The national schools procurement agency equips vocational colleges with teaching humanoids about 1.2 m tall. We need a five-finger right hand for them, bought by open tender and repaired by college technicians.

1. Quantity: 2,000 right hands a year.
2. Price: at most 700 euros a hand at that quantity.
3. Size: at most 155 mm from the wrist face to the longest fingertip. The palm, without thumb and thumb root, is at most 75 mm wide and 38 mm thick.
4. Mass: at most 350 g.
5. Grips: pinch between thumb and index finger, pointing with the index finger alone, and a fist round a handle.
6. Load: 1 kg held in an upright grasp, and 7.5 N pressed square with any one fingertip. A grip must hold when the power is cut.
7. Speed: fully open to fully closed in 0.5 s.
8. Repeatability: a fingertip returns to its place within 1 mm.
9. Wrist: the arm has a 32 mm socket, 8.5 mm deep, with a flat 14 mm from its axis on the back of the hand. Five radial M4 x 8 screws stand 4.5 mm from the hand's end face, one in the middle of the palm side and four on the diagonals. Each reaches 6 mm into the hand.
10. Supply: 24 V DC (18 to 30 V), 1 A continuous, 3 A peak, through one plug at the wrist. The bus is CAN FD or RS485, selectable on the hand.
11. Surroundings: classrooms and yards, -10 to 45 °C. It must survive a 1 m drop, and knocks on the backs of the fingers.
12. Touch: palm and finger pads grip smooth objects, and no gap at the thumb's root can trap a student's finger.
13. Life: 500,000 full strokes.
14. Repair: fingertips and the palm's surface are changed with hand tools, without opening the drives.

The designer's answer:

## What the grips and the price ask for

Sizes run from the wrist face: z to the fingertips, x toward the little finger, y out of the palm.

Pinching, pointing and a fist need an index finger that moves alone, three fingers that may move together, and a thumb that swings and bends. That is four drives. Each fingertip follows its finger through a link, which makes eleven moving joints.

One drive to each finger would allow more poses. Four screws and four 10 mm motors in one row need 80 mm, against a limit of 75. A second row might fit, but two more motors, screws and bridges work against 700 euros. So the middle, ring and little fingers share a drive, and all four fingers use the same segment, bracket, cover and link.

The load cases are:
- 7.5 N on one pad
- 1 kg on the hand, which bends the wrist with about 10 N x 0.14 m + 3.5 N x 0.07 m = 1.65 N m
- a knock on a finger's back, and the 1 m drop

## Fitting a finger drive into a short palm

The thumb's swing drive lies across the lower palm, up to about z 23. The finger screws end at z 57. Even with the 15 mm that the length limit still allows, 49 mm remain. A 30.5 mm motor in line with its screw needs about 61 mm. The motor therefore stands beside the screw, 10 mm away, and a pair of 20-tooth gears joins them.

An M3 x 0.5 screw lifts a bronze nut, and the nut lifts a push rod. An 8 mm link turns a 10.5 mm crank behind the knuckle. The full 80° takes 13.5 mm of travel. At 34,500 rpm / 9 x 0.5 mm = 32 mm/s that is 0.42 s without load. The screw's lead angle is 3.4°, so it holds without current.

The push rod only rests on the nut. A knock on the finger's back lifts it off and folds the finger without loading the screw. An extension spring opens each finger and keeps all play on the side that a grip loads.

## Keeping the thumb's second motor off the swing axis

A bend motor in the palm would need a shaft through the swing axis and another gear pair. Inside the thumb segment it sends only a flat lead across that axis. Both thumb drives use the same 48:1 gearmotor, worm and plug. The worm turns a 26-tooth wheel for the swing and a sector of a 32-tooth wheel for the bend.

The sector bears on its pin at one end of a slot, so a knock folds the thumb too. A tolerance ring in the swing wheel slips at 1.1 N m.

## Torque at the joints

| Axis | Needed | Available at peak |
|---|---|---|
| Index knuckle | (49 + 18) mm x 7.5 N = 0.50 N m, plus 0.05 for the spring | 87 N x 8.7 mm = 0.76 N m at the open end, where the need is greatest |
| Three grouped knuckles | (54 + 23) mm x 7.5 N = 0.58 N m at the middle finger's longer tip, plus 0.06 for the springs | 87 N x 8.7 mm = 0.76 N m at the open end, shared |
| Thumb bend | (59 + 17 x 0.7) mm x 7.5 N = 0.53 N m | 0.71, of which the spring leaves about 0.63 at the open end, where the need is greatest, and 0.58 closed |
| Thumb swing | 7.5 N x 68 mm = 0.51 N m if pushed sideways | 0.58 less 0.07 for the spring: no margin |

A finger motor gives 0.64 A x 4.95 mN m/A x 9 = 29 N mm, about 22 after its gearhead. The screw turns that into an estimated 87 N, which a thrust ball bearing carries. The nut's eight threads see about 5 MPa and the index crank pin about 100 MPa. The worm wheels are the tightest: an estimated 350 MPa on the flanks at peak, where the bronze bears about 425.

At the wrist, the frame's four M2 screws stand in two rows 22 mm apart. Bending toward the palm or the back adds 1.65 N m / 22 mm / 2 = 38 N to a screw. An upright grasp bends the wrist sideways, where the screws of a row are only 8 or 9.4 mm apart. That adds at most 1.65 N m / 8 mm / 2 = 103 N.

## Materials and processes at 2,000 hands

| Pieces | Material | Process and what it asks |
|---|---|---|
| Frame, drive plate, thumb carrier, thumb segment | aluminium 7075-T6 | milled; bearing seats reamed in line |
| Wrist stub | stainless 303 | turned, the 32 mm to h7; milled, tapped |
| Finger segments, 8,000 a year | aluminium A380 | die-cast; draft, and hollows open to the slides |
| Knuckle brackets, 8,000 a year | stainless 316 | metal injection moulded, then reamed |
| Shells, finger covers; light bar | PC-ABS; PC | injection moulded; thin, even walls |
| Fingertips | PA6-GF30 | injection moulded, holes reamed |
| Pads, palm skin | silicone | compression moulded; soft at -10 °C |
| Links | stainless 304 | laser-cut, eyes reamed |
| Lead screws, pivot pins, knuckle shafts | stainless 304 | headed; threads rolled or tapped, journals ground |
| Link pins; crank pin, cross rod | stainless 420 | headed; turned; all hardened and ground |
| Lead nuts, worm plugs, sector, wheel | phosphor bronze | cut or turned, then tapped, broached or hobbed |
| Worms | 16MnCr5 | turned, case-hardened, polished |
| Spur gears | sintered steel | pressed with a D bore |
| Push rods; nut buffers; torsion springs | brass C360; TPU; spring steel | turned; moulded; wound |

The price decides the castings and mouldings for the repeated finger pieces. The frame stays milled, because its walls beside some threads are only about 0.5 mm.

Gearmotors with encoders, ball bearings, bushes, extension springs, the tolerance ring, dowels, screws and clips are bought.

## A skin that closes the thumb's root

Separate soft patches would leave a gap where the thumb swings. One 0.9 mm silicone skin covers the palm and continues as a three-ribbed bellows to a groove round the thumb. It is held by 21 moulded studs and a hem, without glue, so it peels off once the thumb tip is out.

## Leads and current

The wrist board carries the plug, a 3 A fuse and the bus switch. Two leads run from it to the main board under the back shell. Each motor has one flat six-core lead, and the thumb's has a slack loop inside the bellows.

Peak motor current is limited to 2 x 0.64 + 2 x 0.37 = 2.0 A. At rated torque it is about 0.7 A. The encoders sit on the motors, so each drive homes after power-up.

## Building it and opening it again

1. Fit the swing drive in the frame, then the thumb on its through pin, then the wrist stub.
2. Build the finger drives on their plate and screw it to the frame.
3. Fit the fingers from the little finger to the index, so that each knuckle shaft has room to enter.
4. Fit the crank pin, cross rod, covers, boards, shells, skin and thumb tip.

A fingertip comes off with one screw and one clip, and is then unhooked from its spring. On the grouped fingers the cross rod comes out first, so that they fold apart. Under the skin, three holes and the thumb's opening reach the back shell's screws.

## Check against the brief

| Need | Verdict |
|---|---|
| 2,000 a year | The processes suit about 8 hands a working day; milling and assembly hours are to be worked out |
| 700 euros | Not costed, so quotes have to be added up before release; four drives, shared finger pieces, castings and mouldings serve it |
| Length, width, thickness | Met: about 140 of 155, 65.4 of 75 and 32.6 of 38 mm |
| 350 g | Estimated at about 320 g; to be weighed |
| Grips | Met in layout; pinch contact to be tested |
| 7.5 N at one tip | Met by calculation at peak torque, tightest at the middle finger (0.64 of 0.76 N m) and the thumb (0.53 of 0.63); to be tested. Three grouped tips pressing together share one drive |
| 1 kg grasp | To be tested. Closing takes about half of peak torque; at rated torque about 0.66 kg is expected |
| Hold without power | Fingers: met by the screws, whose 3.4° lie below the friction angle, about 6.6° at a friction of 0.1. Thumb: to be tested, since the 4.8° worms may need gearhead drag when shaken |
| 0.5 s | 0.36 to 0.45 s without load; loaded time to be tested |
| 1 mm repeatability | To be tested; there are no joint sensors |
| Wrist fit | Met in the nominal sizes; to slide into the socket, the 32 mm needs h7, 31.975 to 32 mm, which isn't in the model's tolerances yet. The buyer has to be asked for the socket's tolerance |
| Supply and bus | Current met: with 2 W for the electronics, about 2.1 of 3 A at peak and 0.83 of 1 A continuous, at 18 V. Bus planned with a switch on the wrist board, whose circuit has yet to be drawn and tested. The 24 V rail has no bulk capacitor; the main board needs one, still to be sized, and surges are to be tested |
| -10 to 45 °C, drop, knocks | To be tested; a blow on the pad side does load the screws, whose strength in it has to be worked out |
| Grip and closed thumb root | Root met; grip to be tested. Safe finger hinges are missed: they stay open and can crush a student's finger. Before release, each knuckle and middle joint needs a soft guard, which the model still lacks, that keeps fingers out and comes off with hand tools. Its shape and its fastening have to be worked out, with 1 mm between the brackets and 80° of bend at the knuckle. Its drag on the finger drives and on the opening springs, which hold the three grouped fingers open with only 62 N mm together, is to be tested |
| 500,000 strokes | To be tested; the thumb's springs reach their estimated fatigue limit at a million |
| Repair | Palm skin met. Fingertips to be tested, since each finger's spring must be unhooked beside a bonded cover |

Two more weak spots remain. A sharp point pressed at the heel of the palm can push the skin onto the swing wheel, whose window needs a stiff guard that isn't drawn yet. The bellows stretches by about a fifth at the far end of both thumb axes; its fatigue life there has to be established before release.

design.py (build123d, millimetres) builds the pieces and their assembly, and ends with product, the parts list, where each made piece names the folder of its shop programs. Its other words: bodies: what moves as one, the first standing still; joins: how the copies of a body hold; joints: a tree, each at 0 in the pose drawn; loops: pins that close a linkage; couples: gears, screws, belts and cables; springs: their two ends; cables: drawn only; order: each copy with the way it comes from, and how far; show: about six seconds of the product at work; stands: false if it is held, hung or bolted down; mounted: what a wall, door or bench holds; slings: cloth or cord fast to two bodies; part_of: the larger machine; yearly: how many are made in a year; spec: the ratings, loads, sizes and flows of such a product; drives: what moves each axis; tools: tool points with their payload; tolerances: datums, sizes and fits that matter, by piece. Part 1 of 3:

FILE: design.py
"""Right hand for a small humanoid: five fingers, eleven joints, four drives."""

import functools
import math
from bisect import bisect
from itertools import accumulate

from build123d import *


CUT, KEEP = Mode.SUBTRACT, Mode.INTERSECT
DRAFT = math.tan(math.radians(0.6))
X, BACK, FORE, UP, DOWN = (1, 0, 0), (0, -1, 0), (0, 1, 0), (0, 0, 1), (0, 0, -1)
PITCH = {1.6: 0.35, 2: 0.4, 2.5: 0.45, 3: 0.5, 4: 0.7}

# Wrist stub
STUB_D, STUB_H, STUB_FLAT = 32, 8.5, 14
WRIST_HOLE_Z, WRIST_HOLE_ANGLES = 4.5, (45, 90, 135, 225, 315)  # five M4 x 8 through the arm's flange
STUB_ROOM_D, STUB_ROOM_H = 19.4, 7
SPIGOT_D, SPIGOT_H, HARNESS_D = 18, 1.5, 11
FOOT_SCREW_D, FOOT_SCREW_L, FOOT_HOLE_D = 2, 6, 2.2  # four cap screws, class 12.9, hold the frame on the stub
PALM_PAIR_X, BACK_PAIR_X = 4, 4.7  # they stand between the wrist holes; the two pairs differ, so the stub fits one way round
WRIST_BOARD_D, WRIST_BOARD_T, WRIST_BOARD_SCREW_X = 19, 1, 7.3

# Palm: height, half width, back, front, and how full the front is
PALM = [(11, 22, -16.1, 16.4, 2.5), (16, 26.9, -16.2, 16.3, 2.7), (20.5, 30.8, -16.2, 16, 2.8), (26, 32.2, -16.2, 15.6, 2.9), (36, 32.7, -16, 15, 3), (52, 32.7, -15.6, 14, 3.2), (66.6, 32.7, -15.2, 13.2, 3.4)]
PALM_FOOT = (STUB_H + 0.1, 19.2, -15.2, 16.1, 2.3)
SEAM_Y, BACK_FULLNESS = -0.5, 2.3
PALM_TOP, TOP_FACET = 69, 0.5
TOP_FALL = {-1: 0.44, 1: 0.18}  # the top edge falls toward the palm: back shell, palm shell
BACK_WALL, PALM_WALL, SKIN_T, SKIN_LOW = 1.3, 1.2, 0.9, 12.5
SKIN_LOBE = [(SEAM_Y, 57, 12), (-5, 52, 8), (-5.9, 21, 8), (SEAM_Y, 15.5)]
CREASE = [(-29, 60.6), (-23, 59.4), (-14, 56.5), (-5.5, 51.5), (-1.3, 44), (0.3, 37), (1.7, 28.5), (2.4, 23), (1.7, 18.8), (0, 16)]
CREASE_DEPTH = 0.3
BAR_L, BAR_H, BAR_Z, BAR_SEAT = 13.2, 2.1, 21.9, -14.5
BACK_BOSSES, BACK_SCREW_L = [(-1.5, 52), (25.6, 40), (25.6, 56)], 13
CORNER_BOSS, CORNER_SCREW_L, CORNER_EAR = (-22.8, 19), 9.5, (-0.1, 1)  # the back shell's screw beside the index gear; back and front of the frame's ear
GEAR_ROOM = 0.7  # between that gear's teeth and the back shell
SEAM_LAP, SEAM_PLAY, RAIL_INSET, RAILS = 1.5, 0.1, 2.8, {1: (17, 65.3), -1: (63.2, 65.3)}  # rails of the palm shell lap behind the back shell's rim, on the little finger's side and above the thumb
HEM_W, HEM_INSET, HEM_ENDS = 1.2, 1.9, (18, 64.5)  # the skin's edge is turned into a groove of the long rail
PALM_WELLS = [(7, 54), (20, 47), (10, 23.5)]
# The skin is buttoned on round the thumb's root and across the palm: studs (x, z) through the palm shell, (y, z) through a ledge of the back shell
PALM_STUDS = [(-19, 61.8), (-9, 60), (1, 59), (0.5, 48), (0.5, 36), (0.5, 23), (-8.5, 14.1), (-18, 14.1),
              (11, 61), (21, 61), (12, 47), (10, 35), (20, 35), (22, 23.5), (2, 14.1), (13, 14.1)]
LOBE_STUDS = [(-2.9, 20.5), (-3.9, 28.5), (-3.9, 36), (-3.8, 43), (-3, 50.5)]
STUD_D, STUD_HEAD_D, LEDGE_ENDS = 2, 3, (17.5, 54.5)
BRIDGE, BRIDGE_RELIEF_R = (-21.2, 22.2), 6.8  # a bridge of the palm shell holds the skin off the swing wheel: its end and top, and its room for the carrier
WHEEL_WINDOW, WINDOW_ROOM, SKIN_ROOM = (-20.1, -18.6, -9.4), 0.3, 0.5  # the window under it: x at its foot, its head and its far side; the teeth's room in it and behind the skin

# Fingers
FINGER_W, FINGER_PITCH = 13, 15
FINGERS = {name: (k - 1.5) * FINGER_PITCH for k, name in enumerate(("index", "middle", "ring", "little"))}
KNUCKLE = (4, 75.5)
FINGER_LEAN, TIP_LEAN, FINGER_RANGE = 13.5, 25, 80
MIDDLE_JOINT, CHEEK_R, FORK = (-5.3, 32.7), 4.3, 8.3
SEGMENT_BACK, SEGMENT_TOP, HUB_R = -11.3, 34.3, 3.3
LUG_GAP, LUG_W, CRANK_W = 5.3, 10.2, 8.8
PIN_WAY_W, PIN_WAY = 9.4, (-3.7, 25.3, 30)  # the fork is wider where the link pin swings into it: back, bottom and top
EAR_STOP, EAR_R = 1.5, 2.2  # degrees past the open pose, where the ears lie flat on the cheeks; their round corner
CRANK_R, CRANK_ANGLE, CRANK_BOSS, CRANK_EDGE, CRANK_PIN_D = 10.5, 35, 2.2, 0.7, 2.5
ANCHOR_R, ANCHOR_ANGLE, ANCHOR_PIN_D = 6.6, 56, 2
BRACKET_W, BRACKET_CHEEK, POST_W, POST_SLOT, BRACKET_BASE, BRACKET_SEAT, BRACKET_EDGE = 14, 1.3, 5, 2.2, 1.6, 0.3, 0.5
BRACKET_SCREWS = [(x, y) for x in (-4.1, 4.1) for y in (-3.3, 1.3)]
KEY_Y, KEY_W, KEY_H, KEY_ROOM = -1, 1.5, 0.6, 0.15  # the four brackets line up on the back wall of one groove in the deck
PIVOT_D, PIVOT_HEAD_D, PIVOT_HEAD_H, PIVOT_FLAT = 3, 5, 0.8, 2
BUSH_BORE, BUSH_D, BUSH_SEAT, BUSH_L, BUSH_FLANGE = 3.03, 4.5, 4.48, 2.5, (6, 0.5)  # flanged bush 3 x 4.5 x 3
# Extension springs: wire and outside diameter. The index finger has a heavy one; the other three pull together on their cross rod
FINGER_SPRINGS, HOOK_BORE, SPRING_COILS, SPRING_SLIT = {"index": (0.8, 4.4), "grouped": (0.5, 3.6)}, 1.6, (3, 22.5), (1.2, 3.35)
SPRING_PIN_R, SPRING_PIN_ANGLE, SPRING_PIN_D, SPRING_HOLE_Z, SPRING_HOLE_D = 3.4, 233, 1.5, 0.6, 1.4
LINK_PIN, LINK_PIN_D, LINK_PIN_GRIP, LINK_T = (5.5, 3.7), 2, 5.6, 2
PAD_SLANT, PAD_BASE, PAD_CORNER, RIM_SUNK, HEEL_WALL, HEEL_EDGE = 16, 8.1, 1.5, 0.2, 0.8, 0.5
COVER_LOW, COVER_EDGE, COVER_CROWN, COVER_KINK, COVER_NOTCH = -3.3, 1.6, 0.8, 28.5, 31.8
PAD_STATIONS = (0, 0.2, 0.45, 0.7, 0.88, 1)  # shares of the way to the tip
# Tips: length, width, back and root of the nail, top of the pad and its share at each station, cheek it clears, radius and width of the tongue, width of the lug, link pin, slots
TIPS = {name: dict(length=length, width=FINGER_W, nail=-7.7, root=0.8, pulp=6.9, bulge=(1, 1.055, 0.96, 0.7, 0.39, 0.12), cheek=CHEEK_R, heel=5.9, tongue=7.9, lug=5.5, pin=LINK_PIN, slots=[(0, POST_SLOT)]) for name, length in (("long", 30.6), ("medium", 25.9), ("short", 21.3))}

# Thumb
SWING_AXIS, SWING_ANGLE, SWING_RANGE = (-13, 7), 41, (-28, 50)
THUMB_BASE, THUMB_RISE, THUMB_TIP_RISE, THUMB_RANGE = (39.7, 6.8), 21, 37, 50  # height and reach of the base pivot
THUMB_JOINT, THUMB_W, THUMB_FORK, THUMB_CHEEK_R, THUMB_BELLY, THUMB_EDGE = (-9, 46), 15, 10.2, 5.4, -17.1, 1.5
THUMB_LINK_X, THUMB_LINK_T, THUMB_FLAT_ANGLE, FORK_DEPTH = 2.75, 1.2, -15, 8.6
THUMB_LINK_KNEE = (-1.4, 28)  # the link dips toward the motor, where the bent thumb folds the skin against the palm shell
BELLY_BEVEL, BELLY_BEVEL_END = 4.5, 34
CUFF_GROOVE, CUFF_FLOOR, CUFF_GRIP, CUFF_HOOK_L = (37.6, 39.9), (6.7, -15.3, -4.2), 0.3, 2  # a groove all round: its floor on the flanks, the belly and the top
THUMB_STOP, STOP_SLOT = 2, 2.1  # degrees from each end of a range to its stop; width of the slots in the cheeks
TIPS["thumb"] = dict(length=24.5, width=THUMB_W, nail=-9.1, root=-0.8, pulp=4.3, bulge=(1, 0.99, 0.9, 0.69, 0.4, 0.1), cheek=THUMB_CHEEK_R, heel=7.6, tongue=9.8, lug=4.1, pin=(5.9, 3.9), slots=[(-THUMB_LINK_X, 1.4), (THUMB_LINK_X, 1.4)])
CARRIER_R, CARRIER_W, CARRIER_LOW, CARRIER_TOP, CARRIER_FRONT, CARRIER_SCREW_Z = 5.5, 10.1, 21, 46.5, 2.4, 27
NECK_D, SHIM_T, STOP_R, STOP_LOW, SWING_PIN_L = 5.6, 0.2, 3, 43, 45
# Torsion springs: wire, coil's diameter, pitch, whole turns, degrees of preload as drawn
SWING_SPRING = dict(wire=0.8, d=7, pitch=0.85, turns=6, free=83)
TIP_SPRING = dict(wire=1.1, d=7.6, pitch=1.13, turns=4, free=42)
TANG_R, TANG_ANGLE, TANG_L, TANG_HOLE_D, TANG_MOUTH, SWING_LEG = 4.4, 252, 3, 1, (2.2, 0.3), 8
TIP_LEG, TIP_LEG_SLANT, TIP_SPRING_X, POCKET_R, POCKET_FLOOR, SPRING_HUB = 3.5, 50, -4.4, 4.5, 1, (5.8, -2)
# Bellows, fold by fold: reach and height at the top, the same underneath, half widths to the back and the palm,
# how far these two sides lag, fullness, rise toward the back, and the way the inside steps along the thumb
BELLOWS = [
    (0, 50, 0, 24, 12, 4, 0, 0, 3.4, 0, -1),
    (9.5, 59.5, 6, 14.5, 19.6, 11.6, 3.4, 13.5, 3.1, 1, 0),
    (14, 56, 11.5, 18.5, 21.2, 12.8, 2.8, 11.5, 3.1, 1, -1),
    (14.6, 51, 13.3, 21.4, 17, 11.8, 1.5, 7.5, 3.2, 1, -1),
    (17.6, 51, 17.2, 22.6, 16.5, 11.8, 1.5, 5.6, 3.1, 1, 1),
    (18.4, 54.6, 18.2, 20.5, 19.2, 14.8, 1.5, 5.4, 3.1, 1.3, 1),
    (22.3, 54.4, 22.4, 22.6, 18.4, 14, 1, 4.8, 3, 1.2, -1),
    (22.9, 50, 23.3, 25.6, 14.5, 10.8, 1, 4.4, 3, 1, -1),
    (25.2, 50, 26.4, 26.8, 14, 10.6, 1, 3.2, 3, 1, 1),
    (25.8, 54, 27.3, 24.7, 16.6, 13.4, 1, 3, 3, 1, 1),
    (28.7, 54, 31.9, 26.6, 15.4, 12.9, 1, 2.8, 3, 1.1, -1),
    (29.3, 50.7, 32.7, 29.3, 12, 10.2, 0.8, 2.6, 3.2, 0.5, -1),
    (31.5, 50.8, 35.4, 30.2, 11.3, 10, 0.6, 2.2, 3.3, 0.5, 1),
    (32, 53.8, 36.2, 28.7, 13.2, 12.4, 0.6, 2, 3, 1.3, 1),
    (35, 53.8, 39.7, 30.4, 12.6, 12.2, 0, 1, 3, 1.1, -1),
    (36, 51.4, 40.9, 32.7, 10, 10, 0, 0, 4, 0, -1),
    (44.1, 53.4, 50.1, 37.1, 8.8, 8.8, 0, 0, 5, 0, -2),
]
RIB_EDGES, RIB_BLEND = (5, 6, 9, 10, 13, 14), 0.6  # the folds on each side of a rib's crest are rounded

# Drives
MOTOR_D, ENCODER_D, ENCODER_L = 10, 8, 3
FINGER_MOTOR_L, THUMB_MOTOR_L, MOTOR_SCREW_R, MOTOR_PILOT_D, MOTOR_FLAT, MOTOR_SEAT, MOTOR_GRIP = 30.5, 27, 3.5, 4, 4.5, 10.03, 4.5
BEARING_BORE, BEARING_D, BEARING_W, BEARING_FLANGE_D, BEARING_FLANGE_T, INNER_RING_D = 3, 7, 3, 8.1, 0.8, 4.3  # F683ZZ
THRUST_D, THRUST_H, THRUST_WASHER = 8, 3.5, 1  # F3-8M
BEARING_SEAT, PIN_PRESS, LEAD_IN, UNDERCUT, SET_SCREW_L = BEARING_D - 0.01, 0.02, 0.3, 0.1, 3
DRIVE_Y, PLATE_Z, PLATE_T = -4.4, 27, 5.5
SPUR_MODULE, SPUR_TEETH, SPUR_W, SPUR_HUB, SHAFT_FLAT = 0.5, 20, 2.4, 0.3, 1.1
SPUR_CENTRES = SPUR_MODULE * SPUR_TEETH
DRIVES = {"index": FINGERS["index"], "ring": FINGERS["ring"]}
SCREW_D, SCREW_LEAD, SCREW_TOP, COLLAR_D, COLLAR_T, RUN_OUT_D = 3, 0.5, 57, 5, 1, 2.3
NUT_T, NUT_R, NUT_ARM, NUT_EYE_R, NUT_ANGLES, NUT_ROD_L = 4, 4.6, 6, 1.8, {"index": -52, "ring": 140}, 30
BUFFER_R, BUFFER_WALL, BUFFER_LIP, BUFFER_GRIP, BUFFER_GAP = 4.9, 0.75, 1, 0.2, 0.35  # the gap is the nut's way from the open pose to the buffer
ROD_D, ROD_L, ROD_BORE_L, ROD_PIN_D, ROD_PIN_DOWN, ROD_SLOT, ROD_SLOT_LOW = 5, 21.1, 14.8, 2, 2.4, 1.6, 2.6
ROD_PIN_SEAT, DRIVE_LINK_L, DRIVE_LINK_T = ROD_PIN_D - 0.02, 8, 1.5
GUIDE_D, GUIDE_SEAT, GUIDE_Z, GUIDE_H, GUIDE_FLANGE, GUIDE_RING_R, POST_H = 7, 6.98, 57.5, 7, (9, 1), 4.8, 4.5  # flanged bush 5 x 7 x 8
WORM_MODULE, WORM_D, WORM_L, BACKLASH = 0.5, 5.95, 6, 0.08
BEND_TEETH, BEND_CENTRES, SECTOR_TEETH, SECTOR_W, SECTOR_PIN_R, SECTOR_SLIP = 32, 11, 11, 4, 5, 30
SWING_TEETH, SWING_CENTRES, SWING_Z, WHEEL_HUB_D, WHEEL_COLLAR_D, WHEEL_FLOOR = 26, 9.5, 18, 10.6, 11.6, 0.8
WHEEL_FACE, WHEEL_THROATS, THROAT_DEPTH = 3, {SWING_TEETH: 5, BEND_TEETH: 6}, 0.1  # width over which the teeth wrap the worm; the throat in each rim
CLUTCH_BORE, CLUTCH_D, CLUTCH_W = 8, 9, 4  # tolerance ring
WORM_HELIX = math.degrees(math.asin(WORM_MODULE / WORM_D))
WORM_LEAD = math.pi * WORM_MODULE / math.cos(math.radians(WORM_HELIX))
WORM_ROOT_D, WORM_TIP_D = WORM_D - 2.5 * WORM_MODULE, WORM_D + 2 * WORM_MODULE
WORM_WINDOW, WORM_MOTOR_FACE, WORM_ROOM_D, WORM_CASE, WORM_BOSS, WORM_COLLAR = 5.7, 8.3, 7.5, 4.7, 3.5, 5.9
WORM_THRUST, WORM_SHOULDER_D, WORM_SOCKET, WORM_SOCKET_L, WORM_HOLE_L = 4.5, 4.6, 1.5, 2.4, 3.4
PLUG_D, PLUG_PITCH, PLUG_FACE, PLUG_L, PLUG_SOCKET, PLUG_TAPPED = 8, 0.5, 5.2, 2.8, (4.05, 1.1), 3.8  # the socket takes a 4 mm hexagon key
WORM_TAIL = WORM_THRUST + BUSH_L

# Frame and main board
SPINE_BACK, SPINE_FRONT, SPINE_EDGE, FRAME_HALF = 1.6, 6, -6.7, 28.4
DECK_LOW, DECK_TOP, DECK_BACK, DECK_FRONT, BEAM_LOW = 63.5, 67, -1, 7.4, 60.5
FOOT_R, FOOT_TOP, FOOT_FLAT, FOOT_EAR_R, FOOT_PLAY = 14.4, 10.9, 13.6, 1.5 * FOOT_SCREW_D, 0.2
FOOT_SCREWS = [(way * x, y) for x, y in ((PALM_PAIR_X, FOOT_R - FOOT_EAR_R), (-BACK_PAIR_X, FOOT_EAR_R - FOOT_FLAT)) for way in (1, -1)]
SWING_LUG_R, LOW_LUG, TOP_LUG = 4, (12.5, 15), (53.5, 56)
PLATE_SEAT, PLATE_SCREWS, PLATE_DOWELS, DOWEL_PLAY = 2.6, (0, 25), (-3.5, 21), 0.03
BOARD_Y, BOARD_T, BOARD_HALF, BOARD_LOW, BOARD_TOP, BOARD_CORNER = -10.2, 0.8, 16, 15.5, 64, 2.5
PLATE_MID = PLATE_Z + PLATE_T / 2
BOARD_SCREWS = [(-3.5, PLATE_MID), (-3.5, GUIDE_Z + POST_H / 2)]
BOARD_RESTS, REST_W = (-14, BOARD_SCREWS[0][0], 14), 3.4
LEAD_SLOT, LEAD_SLOT_SIZE, GROMMET_SLOT, GROMMET_L = (-2, 45.3), (6.6, 2.2), (6.4, 3.2), 2.2  # each slot passes the six-pin plug
SOCKETS = {"power": (7.3, 18.8), "bus": (-0.5, 18), "swing": (13.5, 29), "bend": (-2, 40.4), "index": (-10.5, 61.5), "ring": (10.5, 61.5)}
PIGTAILS, PIGTAIL_Y = {"power": 3.4, "bus": -1.3}, 0.6  # where the two leads leave the wrist board
DOWEL_D, BEARING_SUNK, BEARING_SEAT_L, MOTOR_SCREW_SUNK, CORNER = 2, 0.6, 3.4, 2.3, 2.1
DECK_THREAD, BOARD_THREAD, PLATE_THREAD, FOOT_THREAD = (4.2, 4.9), (3.8, 4.4), (5.3, 6), (4.5, 5.4)  # tapped and drilled depths
WHEEL_ROOM, GUIDE_SEAT_W, POST_HALF, MOTOR_RELIEF, LEAD_WAY = (-5.4, 23.4), 11.6, 1.8, (2.7, 3.2), (1.9, 7)


def polar(r, angle, about=(0, 0)):
    return about[0] + r * math.cos(math.radians(angle)), about[1] + r * math.sin(math.radians(angle))


def leaned(point, angle, about=(0, 0)):
    """A point (y, z) of a link that leans toward +y by angle, in the frame that carries the link."""
    c, s = math.cos(math.radians(angle)), math.sin(math.radians(angle))
    return about[0] + point[0] * c + point[1] * s, about[1] - point[0] * s + point[1] * c


def between(a, b):
    """The place of a link with one eye at a and the other toward b."""
    return Pos(0, *a) * Rot(-math.degrees(math.atan2(b[0] - a[0], b[1] - a[1])), 0, 0)


CRANK = polar(CRANK_R, 180 + CRANK_ANGLE + FINGER_LEAN)
CRANK_PIN = leaned(CRANK, FINGER_LEAN, KNUCKLE)
ANCHOR = polar(ANCHOR_R, 180 - ANCHOR_ANGLE)
ANCHOR_PIN = polar(ANCHOR_R, 180 - ANCHOR_ANGLE, KNUCKLE)
TIP_PIVOT = leaned(MIDDLE_JOINT, FINGER_LEAN, KNUCKLE)
TIP_PIN = leaned(LINK_PIN, TIP_LEAN, TIP_PIVOT)
SPRING_PIN = polar(SPRING_PIN_R, SPRING_PIN_ANGLE)
SPRING_HOOKS = [(SEGMENT_BACK + 0.7, SPRING_HOLE_Z + SPRING_HOLE_D / 2 + 0.55), leaned(SPRING_PIN, TIP_LEAN - FINGER_LEAN, MIDDLE_JOINT)]
ROD_PIN = (DRIVE_Y, CRANK_PIN[1] - math.sqrt(DRIVE_LINK_L**2 - (CRANK_PIN[0] - DRIVE_Y) ** 2))
THUMB_TIP_PIVOT = leaned(THUMB_JOINT, THUMB_RISE, THUMB_BASE)
THUMB_TIP_PIN = leaned(TIPS["thumb"]["pin"], THUMB_TIP_RISE, THUMB_TIP_PIVOT)
BEND_SECTOR_ANGLE = THUMB_RISE + THUMB_RANGE / 2
THUMB_ANCHOR = leaned((-SECTOR_PIN_R, 0), BEND_SECTOR_ANGLE, THUMB_BASE)
THUMB_PLANE = Plane((*SWING_AXIS, 0), x_dir=(*polar(1, 270 - SWING_ANGLE), 0), z_dir=(*polar(1, 180 - SWING_ANGLE), 0))
SWING_WORM_Y = SWING_AXIS[1] - SWING_CENTRES
SEGMENT_PLANE = Plane(THUMB_PLANE.location * Pos(0, *THUMB_BASE) * Rot(-THUMB_RISE, 0, 0))


# ---------------------------------------------------------------- sketches


def flat(edges):
    face = Face(Wire(edges))
    return face if face.normal_at().Z > 0 else -face


def outline(*corners):
    """A sketch through corners (u, v); a third number rounds that corner."""
    runs = []
    for before, corner, after in zip((corners[-1], *corners), corners, (*corners[1:], corners[0])):
        p, r = Vector(*corner[:2]), corner[2] if len(corner) > 2 else 0
        a, b = (Vector(*before[:2]) - p).normalized(), (Vector(*after[:2]) - p).normalized()
        half = math.acos(max(-1, min(1, a.dot(b)))) / 2
        runs.append((p + a * r / math.tan(half), p + (a + b).normalized() * (r / math.sin(half) - r), p + b * r / math.tan(half)) if r else (p,))
    return strung(runs)


def belt(*wheels):
    """A sketch like a belt laid anticlockwise round wheels (u, v, r); a negative r bends it inward, none makes a corner."""
    wheels = [(Vector(*w[:2]), w[2] if len(w) > 2 else 0) for w in wheels]
    ways = [math.degrees(math.atan2((q - p).Y, (q - p).X) - math.asin((s - r) / (q - p).length)) - 90 for (p, r), (q, s) in zip(wheels, wheels[1:] + wheels[:1])]
    runs = []
    for (p, r), come, go in zip(wheels, ways[-1:] + ways, ways):
        sweep = (go - come) % 360 if r > 0 else -((come - go) % 360)
        runs.append(tuple(Vector(*polar(r, come + sweep * k / 2, (p.X, p.Y))) for k in range(3)) if r else (p,))
    return strung(runs)


def strung(runs):
    edges = []
    for run, after in zip(runs, runs[1:] + runs[:1]):
        if len(run) == 3:
            edges.append(Edge.make_three_point_arc(*run))
        if (after[0] - run[-1]).length > 1e-6:
            edges.append(Edge.make_line(run[-1], after[0]))
    return flat(edges)


def disc(d, at=(0, 0)):
    return flat([Edge.make_circle(d / 2, Plane((*at, 0)))])


def box(u0, v0, u1, v1, r=0):
    return outline((u0, v0, r), (u1, v0, r), (u1, v1, r), (u0, v1, r))


def oval(length, width, at=(0, 0)):
    run = (length - width) / 2
    return belt((at[0] - run, at[1], width / 2), (at[0] + run, at[1], width / 2))


def flatted(d, to, at=(0, 0), angle=0):
    """A disc with one flat, which faces that way."""
    half = math.degrees(math.acos(2 * to / d))
    return strung([tuple(Vector(*polar(d / 2, angle + a, at)) for a in (half, 180, -half))])


def arc_slot(r, width, start, end):
    """A slot round the origin, between two angles."""
    rim = lambda a, way: Vector(*polar(width / 2, a + way, polar(r, a)))
    middle = (start + end) / 2
    return flat([Edge.make_three_point_arc(*run) for run in ((rim(start, 0), rim(middle, 0), rim(end, 0)), (rim(end, 0), rim(end, 90), rim(end, 180)), (rim(end, 180), rim(middle, 180), rim(start, 180)), (rim(start, 180), rim(start, 270), rim(start, 0)))])


def hexagon(af):
    return outline(*(polar(af / math.sqrt(3), 60 * k) for k in range(6)))


def side(x, sketch):
    """A sketch in (y, z) at x; it extrudes toward +x."""
    return Plane.YZ.offset(x) * sketch


def front(y, sketch):
    """A sketch in (x, z) at y; it extrudes toward -y."""
    return Plane.XZ.offset(-y) * sketch


def plan(z, sketch):
    """A sketch in (x, y) at z; it extrudes toward +z."""
    return Plane.XY.offset(z) * sketch


def spun(*corners):
    """A half section in (r, z), to revolve about z."""
    return Plane.XZ * outline(*corners)


def toward(at, way, x_dir=None):
    return Plane(at, x_dir=x_dir, z_dir=way).location


def blind(d, tapped, drilled):
    """A tapped hole below z = 0, with the drill's point."""
    core = (d - PITCH[d]) / 2
    return Solid.revolve(spun((0, 0), (d / 2, 0), (d / 2, -tapped), (core, -tapped), (core, -drilled), (0, -drilled - 0.6 * core)), 360, Axis.Z)


def lead_in(d, mouth, out):
    """The chamfer at the mouth of a bore."""
    return toward(mouth, out) * Solid.revolve(spun((0, 0), (d / 2 + LEAD_IN, 0), (0, -d / 2 - LEAD_IN)), 360, Axis.Z)


def bent_wire(d, *edges):
    path = Wire(edges)
    return Solid.sweep(Face(Wire([Edge.make_circle(d / 2, Plane(path @ 0, z_dir=path % 0))])), path)


def slab(sketch, x0, x1):
    return Solid.extrude(side(x0, sketch), (x1 - x0, 0, 0))


def wedge(half, y0, y1, slope, x=0):
    """A plate that is half thick each way at y0, and thickens by slope toward y1."""
    far = half + slope * abs(y1 - y0)
    return Solid.extrude(plan(-60, outline((x - half, y0), (x + half, y0), (x + far, y1), (x - far, y1))), (0, 0, 160))


def arch(half, high, n, lean=0.026, count=14):
    """Points at even steps over half a superellipse, from +half to -half, with draft at its feet."""
    turns = [k * math.pi / 400 for k in range(401)]
    rise = [abs(math.sin(t)) ** (2 / n) if 0 < k < 400 else 0 for k, t in enumerate(turns)]
    fine = [Vector((half - lean * abs(high) * r) * math.copysign(abs(math.cos(t)) ** (2 / n), math.cos(t)), high * r) for t, r in zip(turns, rise)]
    run = [0, *accumulate((b - a).length for a, b in zip(fine, fine[1:]))]
    spots = [(bisect(run, s := run[-1] * k / count) - 1, s) for k in range(1, count)]
    points = [fine[0], *(fine[i] + (fine[i + 1] - fine[i]) * ((s - run[i]) / (run[i + 1] - run[i])) for i, s in spots), fine[-1]]
    return points, [Vector(-lean * abs(high), way * high).normalized() * (run[-1] / count) for way in (1, -1)]


def arch_edge(half, high, n, y, z, fall=0.0, lean=0.026):
    points, ways = arch(half, high, n, lean)
    return Edge.make_spline([Vector(p.X, y + p.Y, z - fall * p.Y) for p in points], [Vector(w.X, w.Y, -fall * w.Y) for w in ways], parameters=list(range(len(points))), scale=False)


def shut(edge):
    return Wire([edge, Edge.make_line(edge @ 1, edge @ 0)])


def read(rows, at):
    """The row at that place, on curves that pass through the given rows and never overshoot them."""
    rates = [[(v - u) / (b[0] - a[0]) for u, v in zip(a, b)] for a, b in zip(rows, rows[1:])]
    slopes = [rates[0], *([2 * p * q / (p + q) if p * q > 0 else 0 for p, q in zip(a, b)] for a, b in zip(rates, rates[1:])), rates[-1]]
    if not rows[0][0] < at < rows[-1][0]:
        end = 0 if at <= rows[0][0] else -1
        return [v + s * (at - rows[end][0]) for v, s in zip(rows[end], slopes[end])]
    k = bisect([r[0] for r in rows], at) - 1
    h = rows[k + 1][0] - rows[k][0]
    t = (at - rows[k][0]) / h
    return [(1 + 2 * t) * (1 - t) ** 2 * a + t * (1 - t) ** 2 * h * p + t * t * (3 - 2 * t) * b + t * t * (t - 1) * h * q for a, b, p, q in zip(rows[k], rows[k + 1], slopes[k], slopes[k + 1])]


def involute(module, teeth, thin):
    """The edges of a spur gear; tooth 0 stands on +x."""
    pitch, pressure = module * teeth / 2, math.radians(20)
    base, root, tip = pitch * math.cos(pressure), pitch - 1.25 * module, pitch + module
    unroll = lambda r: math.tan(a := math.acos(min(1, base / r))) - a
    half = lambda r: math.degrees((math.pi * module / 2 - thin) / (2 * pitch) + unroll(pitch) - unroll(r))
    radii = [root + (tip - root) * k / 4 for k in range(5)]
    edges, step = [], 360 / teeth
    for k in range(teeth):
        at = lambda r, a: Vector(*polar(r, k * step + a))
        edges += [Edge.make_spline([at(r, -half(r)) for r in radii]), Edge.make_three_point_arc(at(tip, -half(tip)), at(tip, 0), at(tip, half(tip))), Edge.make_spline([at(r, half(r)) for r in radii[::-1]])]
        edges.append(Edge.make_three_point_arc(at(root, half(root)), at(root, step / 2), at(root, step - half(root))))
    return edges


# ---------------------------------------------------------------- the palm's skin


def palm_edge(z, way, inset=0.0, row=None):
    """The palm's outline at height z, on the palm side (1) or the back (-1). From the middle up it tips over to follow the top edge."""
    _, half, back, face, n = row or read(PALM, z)
    flare = 0 if row else read(PALM, z + 1.5)[1] / 3 - read(PALM, z - 1.5)[1] / 3
    tip = min(1, max(0, (z - 30) / (PALM[-1][0] - 30)))
    fall = TOP_FALL[way] * tip * tip * (3 - 2 * tip) if z >= PALM[0][0] else -way * 1.4 * DRAFT
    return arch_edge(half - inset * math.hypot(1, flare), (face if way > 0 else back) - SEAM_Y - way * inset, n if way > 0 else BACK_FULLNESS, SEAM_Y, z, fall)


def heights(low, high, count=24):
    return [low + (high - low) * k / count for k in range(count + 1)]


@functools.cache
def palm_half(way, inset, low, high):
    return Solid.make_loft([shut(palm_edge(z, way, inset)) for z in heights(low, high)])


@functools.cache
def palm_whole(inset, low, high):
    """Front and back in one body, each cut off along its own shell's top edge."""
    return palm_half(1, inset, low, high).fuse(palm_half(-1, inset, low, high))


def top_facet(way):
    return Solid.make_loft([shut(palm_edge(PALM[-1][0], way)), shut(palm_edge(PALM_TOP, way, TOP_FACET, PALM[-1]))], ruled=True)


def foot_facet(way, top):
    return Solid.make_loft([shut(palm_edge(PALM_FOOT[0], way, 0, PALM_FOOT)), shut(palm_edge(top, way))], ruled=True)


@functools.cache
def shell_outside(way):
    if way < 0:
        return palm_half(-1, 0, PALM[0][0], PALM[-1][0]).fuse(foot_facet(-1, PALM[0][0]), top_facet(-1))
    return palm_half(1, SKIN_T + 0.02, SKIN_LOW - 1, PALM[-1][0] + 0.5).fuse(foot_facet(1, SKIN_LOW), top_facet(1))


@functools.cache
def shell_room(way):
    """The hollow of a shell; it reaches past the seam."""
    inset, low, high = (BACK_WALL, PALM_FOOT[0] + 1.2, PALM_TOP + 1) if way < 0 else (SKIN_T + PALM_WALL, PALM_FOOT[0] + 1.4, PALM_TOP - 1.3)
    wires = []
    for z in heights(low, high):
        edge = palm_edge(z, way, inset)
        a, b = edge @ 0, edge @ 1
        past = (edge % 0) * (-1 / abs((edge % 0).Y))
        c, d = b + Vector(-past.X, past.Y, past.Z), a + past
        wires.append(Wire([edge, Edge.make_line(b, c), Edge.make_line(c, d), Edge.make_line(d, a)]))
    return Solid.make_loft(wires)


def lobe(grow=0.0):
    """Where the skin reaches round the thumb's root into the back shell."""
    return slab(outline((5, 62), (SEAM_Y + 0.01, 62), *((y - grow * (y < SEAM_Y), z, *r) for y, z, *r in SKIN_LOBE), (5, SKIN_LOBE[-1][1] - 3)), -40, -20)


@functools.cache
def ledge_room(more=0.0):
    """What lies inside the ledge; toward the back it runs out into the shell's wall."""
    sections = []
    for z in heights(LEDGE_ENDS[0] - 1.5, LEDGE_ENDS[1] + 3, 12):
        flare = read(PALM, z + 1.5)[1] / 3 - read(PALM, z - 1.5)[1] / 3
        _, half, back, *_ = read(PALM, z)
        sections.append(shut(arch_edge(half - (SKIN_T + PALM_WALL + more) * math.hypot(1, flare), back - SEAM_Y - 1, BACK_FULLNESS, SEAM_Y, z)))
    return Solid.make_loft(sections)


def ledge_holes():
    return [Solid.make_cone(STUD_D / 2 + 0.2, STUD_D / 2 + 0.02, 18, Plane((-44, *at), z_dir=X)) for at in LOBE_STUDS]


def under_lobe():
    return palm_half(-1, SKIN_T + 0.02, SKIN_LOW, PALM[-1][0])


def ledge():
    low, high = LEDGE_ENDS
    return (slab(outline((SEAM_Y - 0.05, low), (SEAM_Y - 0.05, high), (-12, high + 0.3), (-12, low - 0.3)), -40, -15) & under_lobe()).cut(ledge_room())


def foot_outline(play=0.0):
    """The frame's foot is round at the sides, and has an ear round each of its screws."""
    rim, ears = (0, 0, FOOT_R + play), [(*at, FOOT_EAR_R + play) for at in FOOT_SCREWS]
    return belt(rim, *ears[:2], rim, *ears[2:])


def foot_hole():
    return plan(STUB_H - 1, foot_outline(FOOT_PLAY))


def bar_sketch(grow=0.0):
    return oval(BAR_L + 2 * grow, BAR_H + 2 * grow, (0, BAR_Z))


def cone(at, y0, y1, d0, d1):
    """A boss or hole along y at (x, z), d0 across at y0 and d1 at y1."""
    return Solid.make_cone(d0 / 2, d1 / 2, abs(y1 - y0), Plane((at[0], y0, at[1]), z_dir=(0, y1 - y0, 0)))


@functools.cache
def back_shell_fittings():
    """Bosses, the shelf behind the knuckles and the light bar's seat."""
    with BuildPart() as fittings:
        for at, top, tip in [*((at, SPINE_BACK, SPINE_FRONT - BACK_SCREW_L) for at in BACK_BOSSES), (CORNER_BOSS, CORNER_EAR[0], CORNER_EAR[1] - CORNER_SCREW_L)]:
            add(cone(at, top, -17, 4.4, 4.9))
            add(cone(at, top, tip - 0.8, 1.8, 1.62), mode=CUT)
        extrude(side(-26, outline((-8.8, 69.3), (-8.8, 70.3), (-17, 70.4), (-17, 69.2))), 52)
        extrude(front(BAR_SEAT, bar_sketch(1.4)), 2.5)
        add(palm_half(-1, BACK_WALL / 2, PALM[0][0], PALM_TOP).fuse(Solid.make_box(60, 8, 48, Plane((-30, -3, 16)))), mode=KEEP)
    return fittings.part


def back_shell_openings():
    return [Solid.extrude(front(-12, bar_sketch(0.03)), (0, -6, 0)), Solid.extrude(foot_hole(), (0, 0, 4.2))]


def gear_room():
    """The wall is hollowed beside the index gear."""
    x, r = DRIVES["index"], SPUR_CENTRES / 2 + SPUR_MODULE + GEAR_ROOM
    return Solid.extrude(plan(GEAR_LOW - 0.5, belt((x, DRIVE_Y, r), (x, 0, r + 0.1))), (0, 0, SPUR_W + 1))


def make_back_shell():
    with BuildPart() as shell:
        add(shell_outside(-1))
        add(shell_room(-1), mode=CUT)
        add(lobe(0.05), mode=CUT)
        add(ledge())
        add([*ledge_holes(), gear_room()], mode=CUT)
        add(back_shell_fittings())
        add(back_shell_openings(), mode=CUT)
    return shell.part


def make_light_bar():
    with BuildPart() as bar:
        extrude(front(BAR_SEAT, bar_sketch()), 3)
        add(palm_half(-1, 0, PALM[0][0], PALM[-1][0]), mode=KEEP)
        extrude(front(BAR_SEAT + 1, bar_sketch(1.2)), 1)  # flange
    return bar.part


@functools.cache
def palm_shell_wells():
    """Sunk seats for the three screws, under the skin."""
    with BuildPart() as wells:
        add([cone(at, SPINE_FRONT, 17, 6.4, 6.8) for at in PALM_WELLS])
        add(palm_half(1, SKIN_T + PALM_WALL / 2, SKIN_LOW, PALM[-1][0]), mode=KEEP)
    return wells.part


def palm_shell_openings():
    """What the outer half of the mould forms: the thumb's opening, the swing wheel's window, the screw wells, holes for the skin's studs, and holes through which the back shell's screws come out."""
    (end, top), (foot, head, far), half = BRIDGE, WHEEL_WINDOW, WHEEL_FACE / 2 + WINDOW_ROOM
    thumb = lambda g: outline((-40, 16.9 - g), (end + g, 16.9 - g, 3), (end + g, top - g, 1), (-4 + g, top - g, 3), (-4 + g, 53.4 + g, 14), (-40, 65.4 + g))
    window = lambda g: outline(*((x, SWING_Z + way * (half + g), 0.4) for x, way in ((foot - g, -1), (far + g, -1), (far + g, 1), (head - g, 1))))
    return [Solid.make_loft([front(-2, thumb(0)).outer_wire(), front(20, thumb(1.2)).outer_wire()], ruled=True),
            Solid.make_loft([front(9, window(0)).outer_wire(), front(17, window(8 * DRAFT)).outer_wire()], ruled=True),
            *(cone(at, SPINE_FRONT + 1.3, 18, 4.2, 4.5) for at in PALM_WELLS), *(cone(at, SPINE_FRONT, SPINE_FRONT + 1.3, 2.3, 2.4) for at in PALM_WELLS),
            *(cone(at, SPINE_FRONT, 18, 4.5, 4.8) for at in BACK_BOSSES), *(cone(at, 3, 18, STUD_D + 0.02, STUD_D + 0.3) for at in PALM_STUDS)]


def carrier_room():
    """The bridge is hollowed where the corners of the thumb carrier pass."""
    r, low = BRIDGE_RELIEF_R, CARRIER_LOW - 0.1
    return Pos(*SWING_AXIS) * Solid.revolve(spun((0, low - 1), (r - 1, low - 1), (r, low), (r, low + 1), (r - 1, low + 2), (0, low + 2)), 360, Axis.Z)


def knuckle_opening():
    edge, y = FINGERS["little"] + BRACKET_W / 2 + 0.15, KNUCKLE[0] + HUB_R + 0.25
    posts = [p for x in reversed(FINGERS.values()) for p in ((x + 2.75, y), (x + 2.7, y + 3), (x - 2.7, y + 3), (x - 2.75, y))]
    return Solid.extrude(plan(DECK_TOP - 1.5, outline((-edge - 0.15, -2), (edge + 0.15, -2), (edge, y), *posts, (-edge, y))), (0, 0, 6))


def within_seam(inset, draft=0.0):
    """What lies that far inside the seam, straight through from the back to the palm."""
    def section(y, inset):
        right = [Vector((p := palm_edge(z, 1, inset) @ 0).X, y, p.Z) for z in heights(PALM[1][0], PALM[-1][0])]
        left = [Vector(-p.X, y, p.Z) for p in reversed(right)]
        return Wire([Edge.make_spline(right), Edge.make_line(right[-1], left[0]), Edge.make_spline(left), Edge.make_line(left[-1], right[0])])
    return Solid.make_loft([section(SEAM_Y - 2, inset), section(SEAM_Y + 12, inset + 14 * draft)], ruled=True)


def rails():
    zones = [slab(box(SEAM_Y - SEAM_LAP, low, SEAM_Y + 10, high), way * 15, way * 40) for way, (low, high) in RAILS.items()]
    return [(zone & palm_whole(BACK_WALL + SEAM_PLAY, PALM[1][0], PALM[-1][0])).cut(within_seam(RAIL_INSET, DRAFT)) for zone in zones]


def hem(play=0.0):
    """The groove for the skin's edge, or with play the hem in it."""
    return slab(box(SEAM_Y + play, HEM_ENDS[0] + play, SEAM_Y + HEM_W - play, HEM_ENDS[1] - play), 15, 60).cut(within_seam(HEM_INSET - play))


def make_palm_shell():
    with BuildPart() as shell:
        add(shell_outside(1))
        add(shell_room(1), mode=CUT)
        add(rails())
        add(hem(), mode=CUT)
        add(palm_shell_wells())
        add(palm_shell_openings(), mode=CUT)
        add([knuckle_opening(), carrier_room()], mode=CUT)
        extrude(foot_hole(), 4.2, mode=CUT)
    return shell.part


def fold(row, wall=0.0):
    top, high, bottom, low, back, palm, back_lag, palm_lag, n, rise, step = row
    upper = arch(1, 1, n, 0, 12)[0]
    points = []
    for p in [*upper[:-1], *(-q for q in upper[:-1])]:
        k = (p.Y + 1) / 2
        reach = bottom + (top - bottom) * k - (back_lag + palm_lag) / 2 * p.X**2 - (back_lag - palm_lag) / 2 * p.X + step * wall
        points.append(THUMB_PLANE.from_local_coords(((back - palm) / 2 + ((back + palm) / 2 - wall) * p.X, low + wall + (high + rise * p.X - low - 2 * wall) * k, reach)))
    return Wire([Edge.make_spline(points, periodic=True, parameters=list(range(len(points) + 1)))])


def bellows():
    folds = [fold(row) for row in BELLOWS]
    sleeve = Solid.make_loft(folds, ruled=True)
    return sleeve.fillet(RIB_BLEND, [min(sleeve.edges(), key=lambda edge: abs(edge.length - folds[k].length)) for k in RIB_EDGES])


def cuff_hole():
    """Smaller than the floor of the thumb segment's groove, into which it is stretched."""
    half, belly, top = CUFF_FLOOR
    return box(CUFF_GRIP - half, belly + CUFF_GRIP, half - CUFF_GRIP, top - CUFF_GRIP / 3, 0.5)


def cuff_hook():
    """The cuff's lip turns back into the motor's bore, round the end of the belly's wall."""
    tongue = disc(MOTOR_SEAT - 0.1, (0, -BEND_CENTRES)) & box(-2.5, THUMB_BELLY, 2.5, CUFF_FLOOR[1] + CUFF_GRIP)
    return Solid.extrude(SEGMENT_PLANE * plan(CUFF_GROOVE[0] - CUFF_HOOK_L, tongue.face()), SEGMENT_PLANE.z_dir * (CUFF_HOOK_L + 1))

def stud(start, way, room):
    """A stalk through a shell's wall, with a mushroom head in the room behind it."""
    root = min((p for p, _ in room.find_intersection_points(Axis(start, way))), key=lambda p: p.dot(Vector(way)))
    head = Solid.make_sphere(STUD_HEAD_D / 2, Plane(root + Vector(way) * 0.2, z_dir=way)) & room
    return Solid.make_cylinder(STUD_D / 2, 5, Plane(root + Vector(way) * 0.9, z_dir=-Vector(way))).fuse(head)


def studs():
    room = palm_half(1, SKIN_T + PALM_WALL + 0.05, PALM_FOOT[0] + 1.4, PALM_TOP - 1.3)
    return [*(stud((x, 20, z), BACK, room) for x, z in PALM_STUDS), *(stud((-40, *at), X, ledge_room(0.05)) for at in LOBE_STUDS)]


def teeth_room():
    """The skin is hollowed where it spans the swing wheel's window."""
    r, half = rim_radius(SWING_TEETH) + SKIN_ROOM, WHEEL_FACE / 2 + WINDOW_ROOM
    return Pos(*SWING_AXIS, SWING_Z) * Solid.revolve(spun((0, -half), (r - 0.2, -half), (r, 0.8 - half), (r, half - 0.4), (r - 0.2, half), (0, half)), 360, Axis.Z)


@functools.cache
def skin_outside():
    with BuildPart() as outside:
        add(palm_whole(0, SKIN_LOW + 0.03, PALM[-1][0] - 0.03))
        add(bellows())
    return outside.part


@functools.cache
def skin_inside():
    with BuildPart() as inside:
        add(palm_whole(SKIN_T, SKIN_LOW - 1, PALM[-1][0] + 1))
        add([*(cone(at, 10, 17, 4.8, 5) for at in PALM_WELLS), *(cone(at, 8.4, 17, 5.1, 5.3) for at in BACK_BOSSES[1:])], mode=CUT)  # plugs, squeezed a tenth in the palm shell's holes
        add(Solid.make_loft([fold(row, SKIN_T) for row in BELLOWS], ruled=True))
        extrude(SEGMENT_PLANE * plan(THUMB_JOINT[1] - 10, cuff_hole()), 8)
        extrude(SEGMENT_PLANE * plan(THUMB_JOINT[1] - 10, box(THUMB_LINK_X - 1.1, -5, THUMB_LINK_X + 1.1, -1.15, 0.3)), 8)  # notch for the link
        add(teeth_room())
        add([*studs(), hem(0.03), cuff_hook()], mode=CUT)
    return inside.part


def skin_edge():
    """All that lies behind the skin's edge."""
    return Solid.make_box(100, 30, 100, Plane((-50, SEAM_Y + 0.03 - 30, -5))).cut(lobe())


def crease():
    """The line round the ball of the thumb; its floor follows the palm and the root of the bellows."""
    path = Edge.make_spline([Vector(*p) for p in CREASE])
    banks = [[path @ (k / 16) + (path % (k / 16)).cross(Vector(0, 0, way * 0.35)) for k in range(17)] for way in (1, -1)]
    strip = flat([Edge.make_spline(banks[0]), Edge.make_line(banks[0][-1], banks[1][-1]), Edge.make_spline(banks[1][::-1]), Edge.make_line(banks[1][0], banks[0][0])])
    root = Solid.make_loft([fold(row, CREASE_DEPTH) for row in BELLOWS[:3]], ruled=True)
    return Solid.extrude(front(18, strip), (0, -13, 0)).cut(palm_half(1, CREASE_DEPTH, SKIN_LOW, PALM[-1][0])).cut(root)


def make_palm_skin():
    with BuildPart() as skin:
        add(skin_outside())
        add(skin_inside(), mode=CUT)
        add(skin_edge(), mode=CUT)
        add(crease(), mode=CUT)
    return skin.part


# ---------------------------------------------------------------- fingers


def bracket_windows():
    low = DECK_TOP - KNUCKLE[1] + BRACKET_BASE
    return box(-5.2, low, -0.8, low + 2.6, 0.5)


def bracket_seat():
    """The head of the knuckle's shaft lies in it, and its flat keeps the shaft from turning."""
    return slab(flatted(PIVOT_HEAD_D + 0.2, PIVOT_FLAT + 0.1, angle=270), -BRACKET_W / 2, BRACKET_SEAT - BRACKET_W / 2)


@functools.cache
def bracket_moulding():
    low, half = DECK_TOP - KNUCKLE[1], BRACKET_W / 2
    drafted = lambda width, more: front(10, outline((-width / 2 - more, low), (width / 2 + more, low), (width / 2 - more, -low), (more - width / 2, -low)))
    with BuildPart() as cheeks:
        extrude(side(-half, belt((-6.1, low), (HUB_R + 0.1, low), (0, 0, HUB_R), (-HUB_R - 0.01, 0), (-6, 0))), BRACKET_W)
        chamfer([edge for edge in cheeks.edges() if edge.center().Y < -6 and abs(edge.center().X) > half - 0.01], BRACKET_EDGE)
        extrude(drafted(BRACKET_W - 2 * BRACKET_CHEEK, -0.09), 20, mode=CUT)
        extrude(side(-half, bracket_windows()), BRACKET_W, mode=CUT)
        add(bracket_seat(), mode=CUT)
    with BuildPart() as post:
        extrude(side(-half, belt((-4.6, low), (6.6, low), (4.9, -4.3, 1.5), (0, 0, 3), (*ANCHOR, 1.8), (-4.5, 3))), BRACKET_W)
        toe = lambda z, x, y: plan(z, outline((-x, -6), (x, -6), (x, y, 1), (-x, y, 1))).outer_wire()
        add(Solid.make_loft([toe(low, POST_W / 2 + 0.09, 6.3), toe(-low, POST_W / 2 - 0.09, 5.95)], ruled=True), mode=KEEP)
        extrude(front(10, outline((-POST_SLOT / 2 + 0.08, -4), (POST_SLOT / 2 - 0.08, -4), (POST_SLOT / 2 + 0.06, 9), (-POST_SLOT / 2 - 0.06, 9))), 20, mode=CUT)
    with BuildPart() as bracket:
        add([cheeks.part, post.part])
        extrude(plan(low, box(-half + 1, -5, half - 1, HUB_R)), BRACKET_BASE)
        extrude(side(-half + 1, box(KEY_Y - KEY_W / 2, low - KEY_H, KEY_Y + KEY_W / 2 - KEY_ROOM, low)), BRACKET_W - 2)
        for at in BRACKET_SCREWS:
            extrude(plan(low, disc(1.8, at)), BRACKET_BASE, mode=CUT)
    return bracket.part


def make_knuckle_bracket():
    with BuildPart() as bracket:
        add(bracket_moulding())
        extrude(side(-BRACKET_W / 2, disc(PIVOT_D)), BRACKET_W, mode=CUT)
        extrude(side(-POST_W / 2 - 0.1, disc(ANCHOR_PIN_D - PIN_PRESS, ANCHOR)), POST_W + 0.2, mode=CUT)
    return bracket.part


def segment_reliefs(way):
    """What is taken from one side of a finger segment: room for the bracket's cheek, the crank's step and chamfer, the seat of the pin's head or screw."""
    ear = [leaned(p, EAR_STOP - FINGER_LEAN) for p in ((-8.4, 4), (-8.4, 0), (-4.01, 0), (EAR_R - 8.4, EAR_R))]
    cheek = belt((-14, -14), (8, -14), (8, 7), (3.9, 5.6), (2.4, 3.6), (0, 0, 4), ear[2], (*ear[3], -EAR_R), ear[0], (-14, ear[0][1]))
    crank = belt((-14, -14), (-3, -14), (-3, -4.2), ear[1], ear[0], (-14, ear[0][1]))
    seat = flatted(PIVOT_HEAD_D + 0.2, PIVOT_FLAT + 0.1, MIDDLE_JOINT, 0) if way < 0 else disc(PIVOT_HEAD_D + 0.2, MIDDLE_JOINT)
    r, x = CRANK_R + CRANK_BOSS - CRANK_EDGE, CRANK_W / 2
    edge = Plane((0, 0, 0), x_dir=(0, *polar(1, 195)), z_dir=(0, *polar(way, 105))) * outline((r - 0.1, x + 0.1), (r + 1, x - 1), (r + 1, x + 1), (r - 0.1, x + 1))
    return [Solid.revolve(edge, 50, Axis.X), *(slab(sketch, way * x, way * 12) for sketch, x in ((cheek, LUG_W / 2), (crank, CRANK_W / 2), (seat, FINGER_W / 2 - PIVOT_HEAD_H)))]


def segment_channel():
    """The hollow under the cover and the fork at its end; both open toward the back."""
    rounded = lambda floor, z: plan(z, outline((-5.35, -14), (5.35, -14), (5.35 - (floor + 14) * 0.03, floor, 2), (-5.35 + (floor + 14) * 0.03, floor, 2))).outer_wire()
    trough = Solid.make_loft([rounded(4.1, 0), rounded(0.3, 28)], ruled=True) & slab(outline((-14, 1.3), (6, 7.9), (6, 23.2), (-14, 26.6)), -7, 7)
    return trough.fuse(wedge(FORK / 2, MIDDLE_JOINT[0], -14, DRAFT).fuse(wedge(FORK / 2, MIDDLE_JOINT[0], 6, -DRAFT)).clean() & slab(outline((-14, 22), (6, 23.2), (6, 40), (-14, 40)), -7, 7))


def segment_gap():
    """The room between the knuckle's lugs, in front of the guard; it opens toward the palm."""
    inner = -SEGMENT_BACK - 1.2
    sketch = strung([(Vector(8, 8.7),), tuple(Vector(*polar(inner, a)) for a in (163.8, 186, 207)), (Vector(-12, -5.2),), (Vector(-12, -14),), (Vector(8, -14),)])
    return slab(sketch, -4, 4) & wedge(LUG_GAP / 2, -11, 9, DRAFT)


def pin_way():
    """The room in the fork for the link pin's ends; it opens toward the palm."""
    back, low, top = PIN_WAY
    return slab(outline((back, low), (6, low - 0.1), (6, top + 0.1), (back, top)), -7, 7) & wedge(PIN_WAY_W / 2, back, 6, DRAFT)


@functools.cache
def segment_casting():
    half, back = FINGER_W / 2, SEGMENT_BACK
    with BuildPart() as casting:
        extrude(side(-half, belt((0, 0, HUB_R), (3.2, 6.4, 1.5), (2.6, 22.5), (3.6, 31.2, -4.6), (*MIDDLE_JOINT, CHEEK_R), (-10.2, 35.9, -1.4), (back, SEGMENT_TOP), (0, 0, -back), (*CRANK, CRANK_BOSS), (-2.1, -5.1, -1.2))), FINGER_W)
        belly = lambda y, z: plan(z, outline((-half, -14), (half, -14), (half, y, 3.5), (-half, y, 3.5))).outer_wire()
        add(Solid.make_loft([belly(7.9, -14), belly(0.9, 40)], ruled=True), mode=KEEP)
        add([*segment_reliefs(-1), *segment_reliefs(1)], mode=CUT)
        add(segment_channel(), mode=CUT)
        add(segment_gap(), mode=CUT)
        add(pin_way(), mode=CUT)
    return casting.part


SEGMENT_MOUTHS = [*((BUSH_SEAT, way * LUG_W / 2, (0, 0)) for way in (-1, 1)), *((CRANK_PIN_D, way * CRANK_W / 2, CRANK) for way in (-1, 1)), (PIVOT_D, PIVOT_HEAD_H - FINGER_W / 2, MIDDLE_JOINT)]


def make_finger_segment():
    with BuildPart() as segment:
        add(segment_casting())
        for d, at in ((BUSH_SEAT, (0, 0)), (CRANK_PIN_D, CRANK), (PIVOT_D, MIDDLE_JOINT)):
            extrude(side(-FINGER_W / 2, disc(d, at)), FINGER_W, mode=CUT)
        for d, x, at in SEGMENT_MOUTHS:
            add(lead_in(d, (x, *at), (x, 0, 0)), mode=CUT)
        extrude(front(SEGMENT_BACK + 2, disc(SPRING_HOLE_D, (0, SPRING_HOLE_Z))), 3, mode=CUT)  # for the spring's hook
    return segment.part


def crowned(half, y, crown, to):
    """A section with a crowned back whose top is at y, reaching to the level to."""
    return strung([(Vector(-half, y + crown), Vector(0, y), Vector(half, y + crown)), (Vector(half, to),), (Vector(-half, to),)])


def cover_hollow():
    return Solid.extrude(front(SEGMENT_BACK, box(-4, -0.7, 4, 29, 2)), (0, -1.35, 0))


def make_finger_cover():
    half, back = FINGER_W / 2, SEGMENT_BACK - COVER_EDGE - COVER_CROWN
    with BuildPart() as cover:
        extrude(front(SEGMENT_BACK, outline((-half, COVER_LOW, 4.2), (half, COVER_LOW, 4.2), (half, SEGMENT_TOP), (-half, SEGMENT_TOP))), 4)
        extrude(plan(-10, crowned(half + 0.5, back, COVER_CROWN * 1.16, 0)), 50, mode=KEEP)
        fillet([e for e in cover.edges() if e.bounding_box().max.Y < SEGMENT_BACK - 1 and e.center().Z < SEGMENT_TOP - 1], 0.9)
        extrude(Pos(0, back, COVER_KINK) * Rot(-9, 0, 0) * plan(-40, crowned(half + 0.5, 0, COVER_CROWN * 1.16, 12)), 60, mode=KEEP)
        extrude(front(SEGMENT_BACK, box(-FORK / 2, COVER_NOTCH, FORK / 2, 40, 0.5)), 4, mode=CUT)
        add(cover_hollow(), mode=CUT)
        for way in (-1, 1):  # ribs that locate it in the segment
            extrude(front(SEGMENT_BACK + 1.2, box(way * 4.15, 2.9, way * 5.15, 25.6)), 1.2)
    return cover.part


def link_sketch(length, eye, other_eye, waist):
    bend = 3
    run = lambda r: math.sqrt((r + bend) ** 2 - (waist / 2 + bend) ** 2)
    x, z0, z1 = waist / 2 + bend, run(eye), length - run(other_eye)
    on = lambda r, z, way, zc: Vector(way * x * r / (r + bend), zc + (z - zc) * r / (r + bend))
    blend = lambda p, q, c: (p, c + ((p + q) / 2 - c).normalized() * bend, q)
    return strung([(on(eye, z0, -1, 0), Vector(0, -eye), on(eye, z0, 1, 0)), blend(on(eye, z0, 1, 0), Vector(waist / 2, z0), Vector(x, z0)), blend(Vector(waist / 2, z1), on(other_eye, z1, 1, length), Vector(x, z1)),
                   (on(other_eye, z1, 1, length), Vector(0, length + other_eye), on(other_eye, z1, -1, length)), blend(on(other_eye, z1, -1, length), Vector(-waist / 2, z1), Vector(-x, z1)), blend(Vector(-waist / 2, z0), on(eye, z0, -1, 0), Vector(-x, z0))])


def kneed_sketch(length, eye, waist, knee):
    """A link whose bar runs from eye to eye by way of a knee."""
    spine = ((0, 0), (*knee, 40), (0, length))
    bar = outline(*((u + way * waist / 2, *rest) for way in (1, -1) for u, *rest in spine[::way]))
    blank = (bar + disc(2 * eye) + disc(2 * eye, (0, length))).face()
    return blank.fillet_2d(3, [v for v in blank.vertices() if eye / 2 < min(v.Y, length - v.Y) < eye])


LINKS = {  # between the eyes, thickness, the two holes, the blank
    "coupling": (length := math.dist(ANCHOR_PIN, TIP_PIN), LINK_T, ANCHOR_PIN_D + 0.03, LINK_PIN_D, link_sketch(length, 1.9, 1.9, 2.4)),
    "thumb": (length := math.dist(THUMB_ANCHOR, THUMB_TIP_PIN), THUMB_LINK_T, ANCHOR_PIN_D + 0.03, LINK_PIN_D, kneed_sketch(length, 1.9, 2.2, THUMB_LINK_KNEE)),
    "drive": (DRIVE_LINK_L, DRIVE_LINK_T, ROD_PIN_D + 0.03, CRANK_PIN_D + 0.03, link_sketch(DRIVE_LINK_L, 1.9, 2.1, 2.8)),
}


def link(kind):
    length, thick, first, second, blank = LINKS[kind]
    with BuildPart() as part:
        extrude(side(-thick / 2, blank), thick)
        for d, z in ((first, 0), (second, length)):
            extrude(side(-thick / 2, disc(d, (0, z))), thick, mode=CUT)
    return part.part


def make_coupling_link():
    return link("coupling")


def make_thumb_link():
    return link("thumb")


def make_drive_link():
    return link("drive")


def pad_base(y):
    """Height of the slanted face that a pad stands on."""
    return PAD_BASE + y * math.tan(math.radians(PAD_SLANT))


def nail_top(t, z):
    """Level of the face that a pad lies on."""
    return t["nail"] + 2.8 - 1.2 * (z - 6.5) / (t["length"] - 6.5)


def pad_seat(t):
    return slab(outline((nail_top(t, 6.5), pad_base(nail_top(t, 6.5)), PAD_CORNER), (9, pad_base(9)), (9, 40), (nail_top(t, 40), 40)), -10, 10)


def nail_sketch(t):
    half = t["width"] / 2
    return outline((-half, -1), (half, -1), (half - 0.3, t["length"], 0.7 * half), (0.3 - half, t["length"], 0.7 * half))


def along_pull(solid):
    """From the direction in which a tip leaves its mould to the tip's own."""
    return Rot(PAD_SLANT, 0, 0) * solid
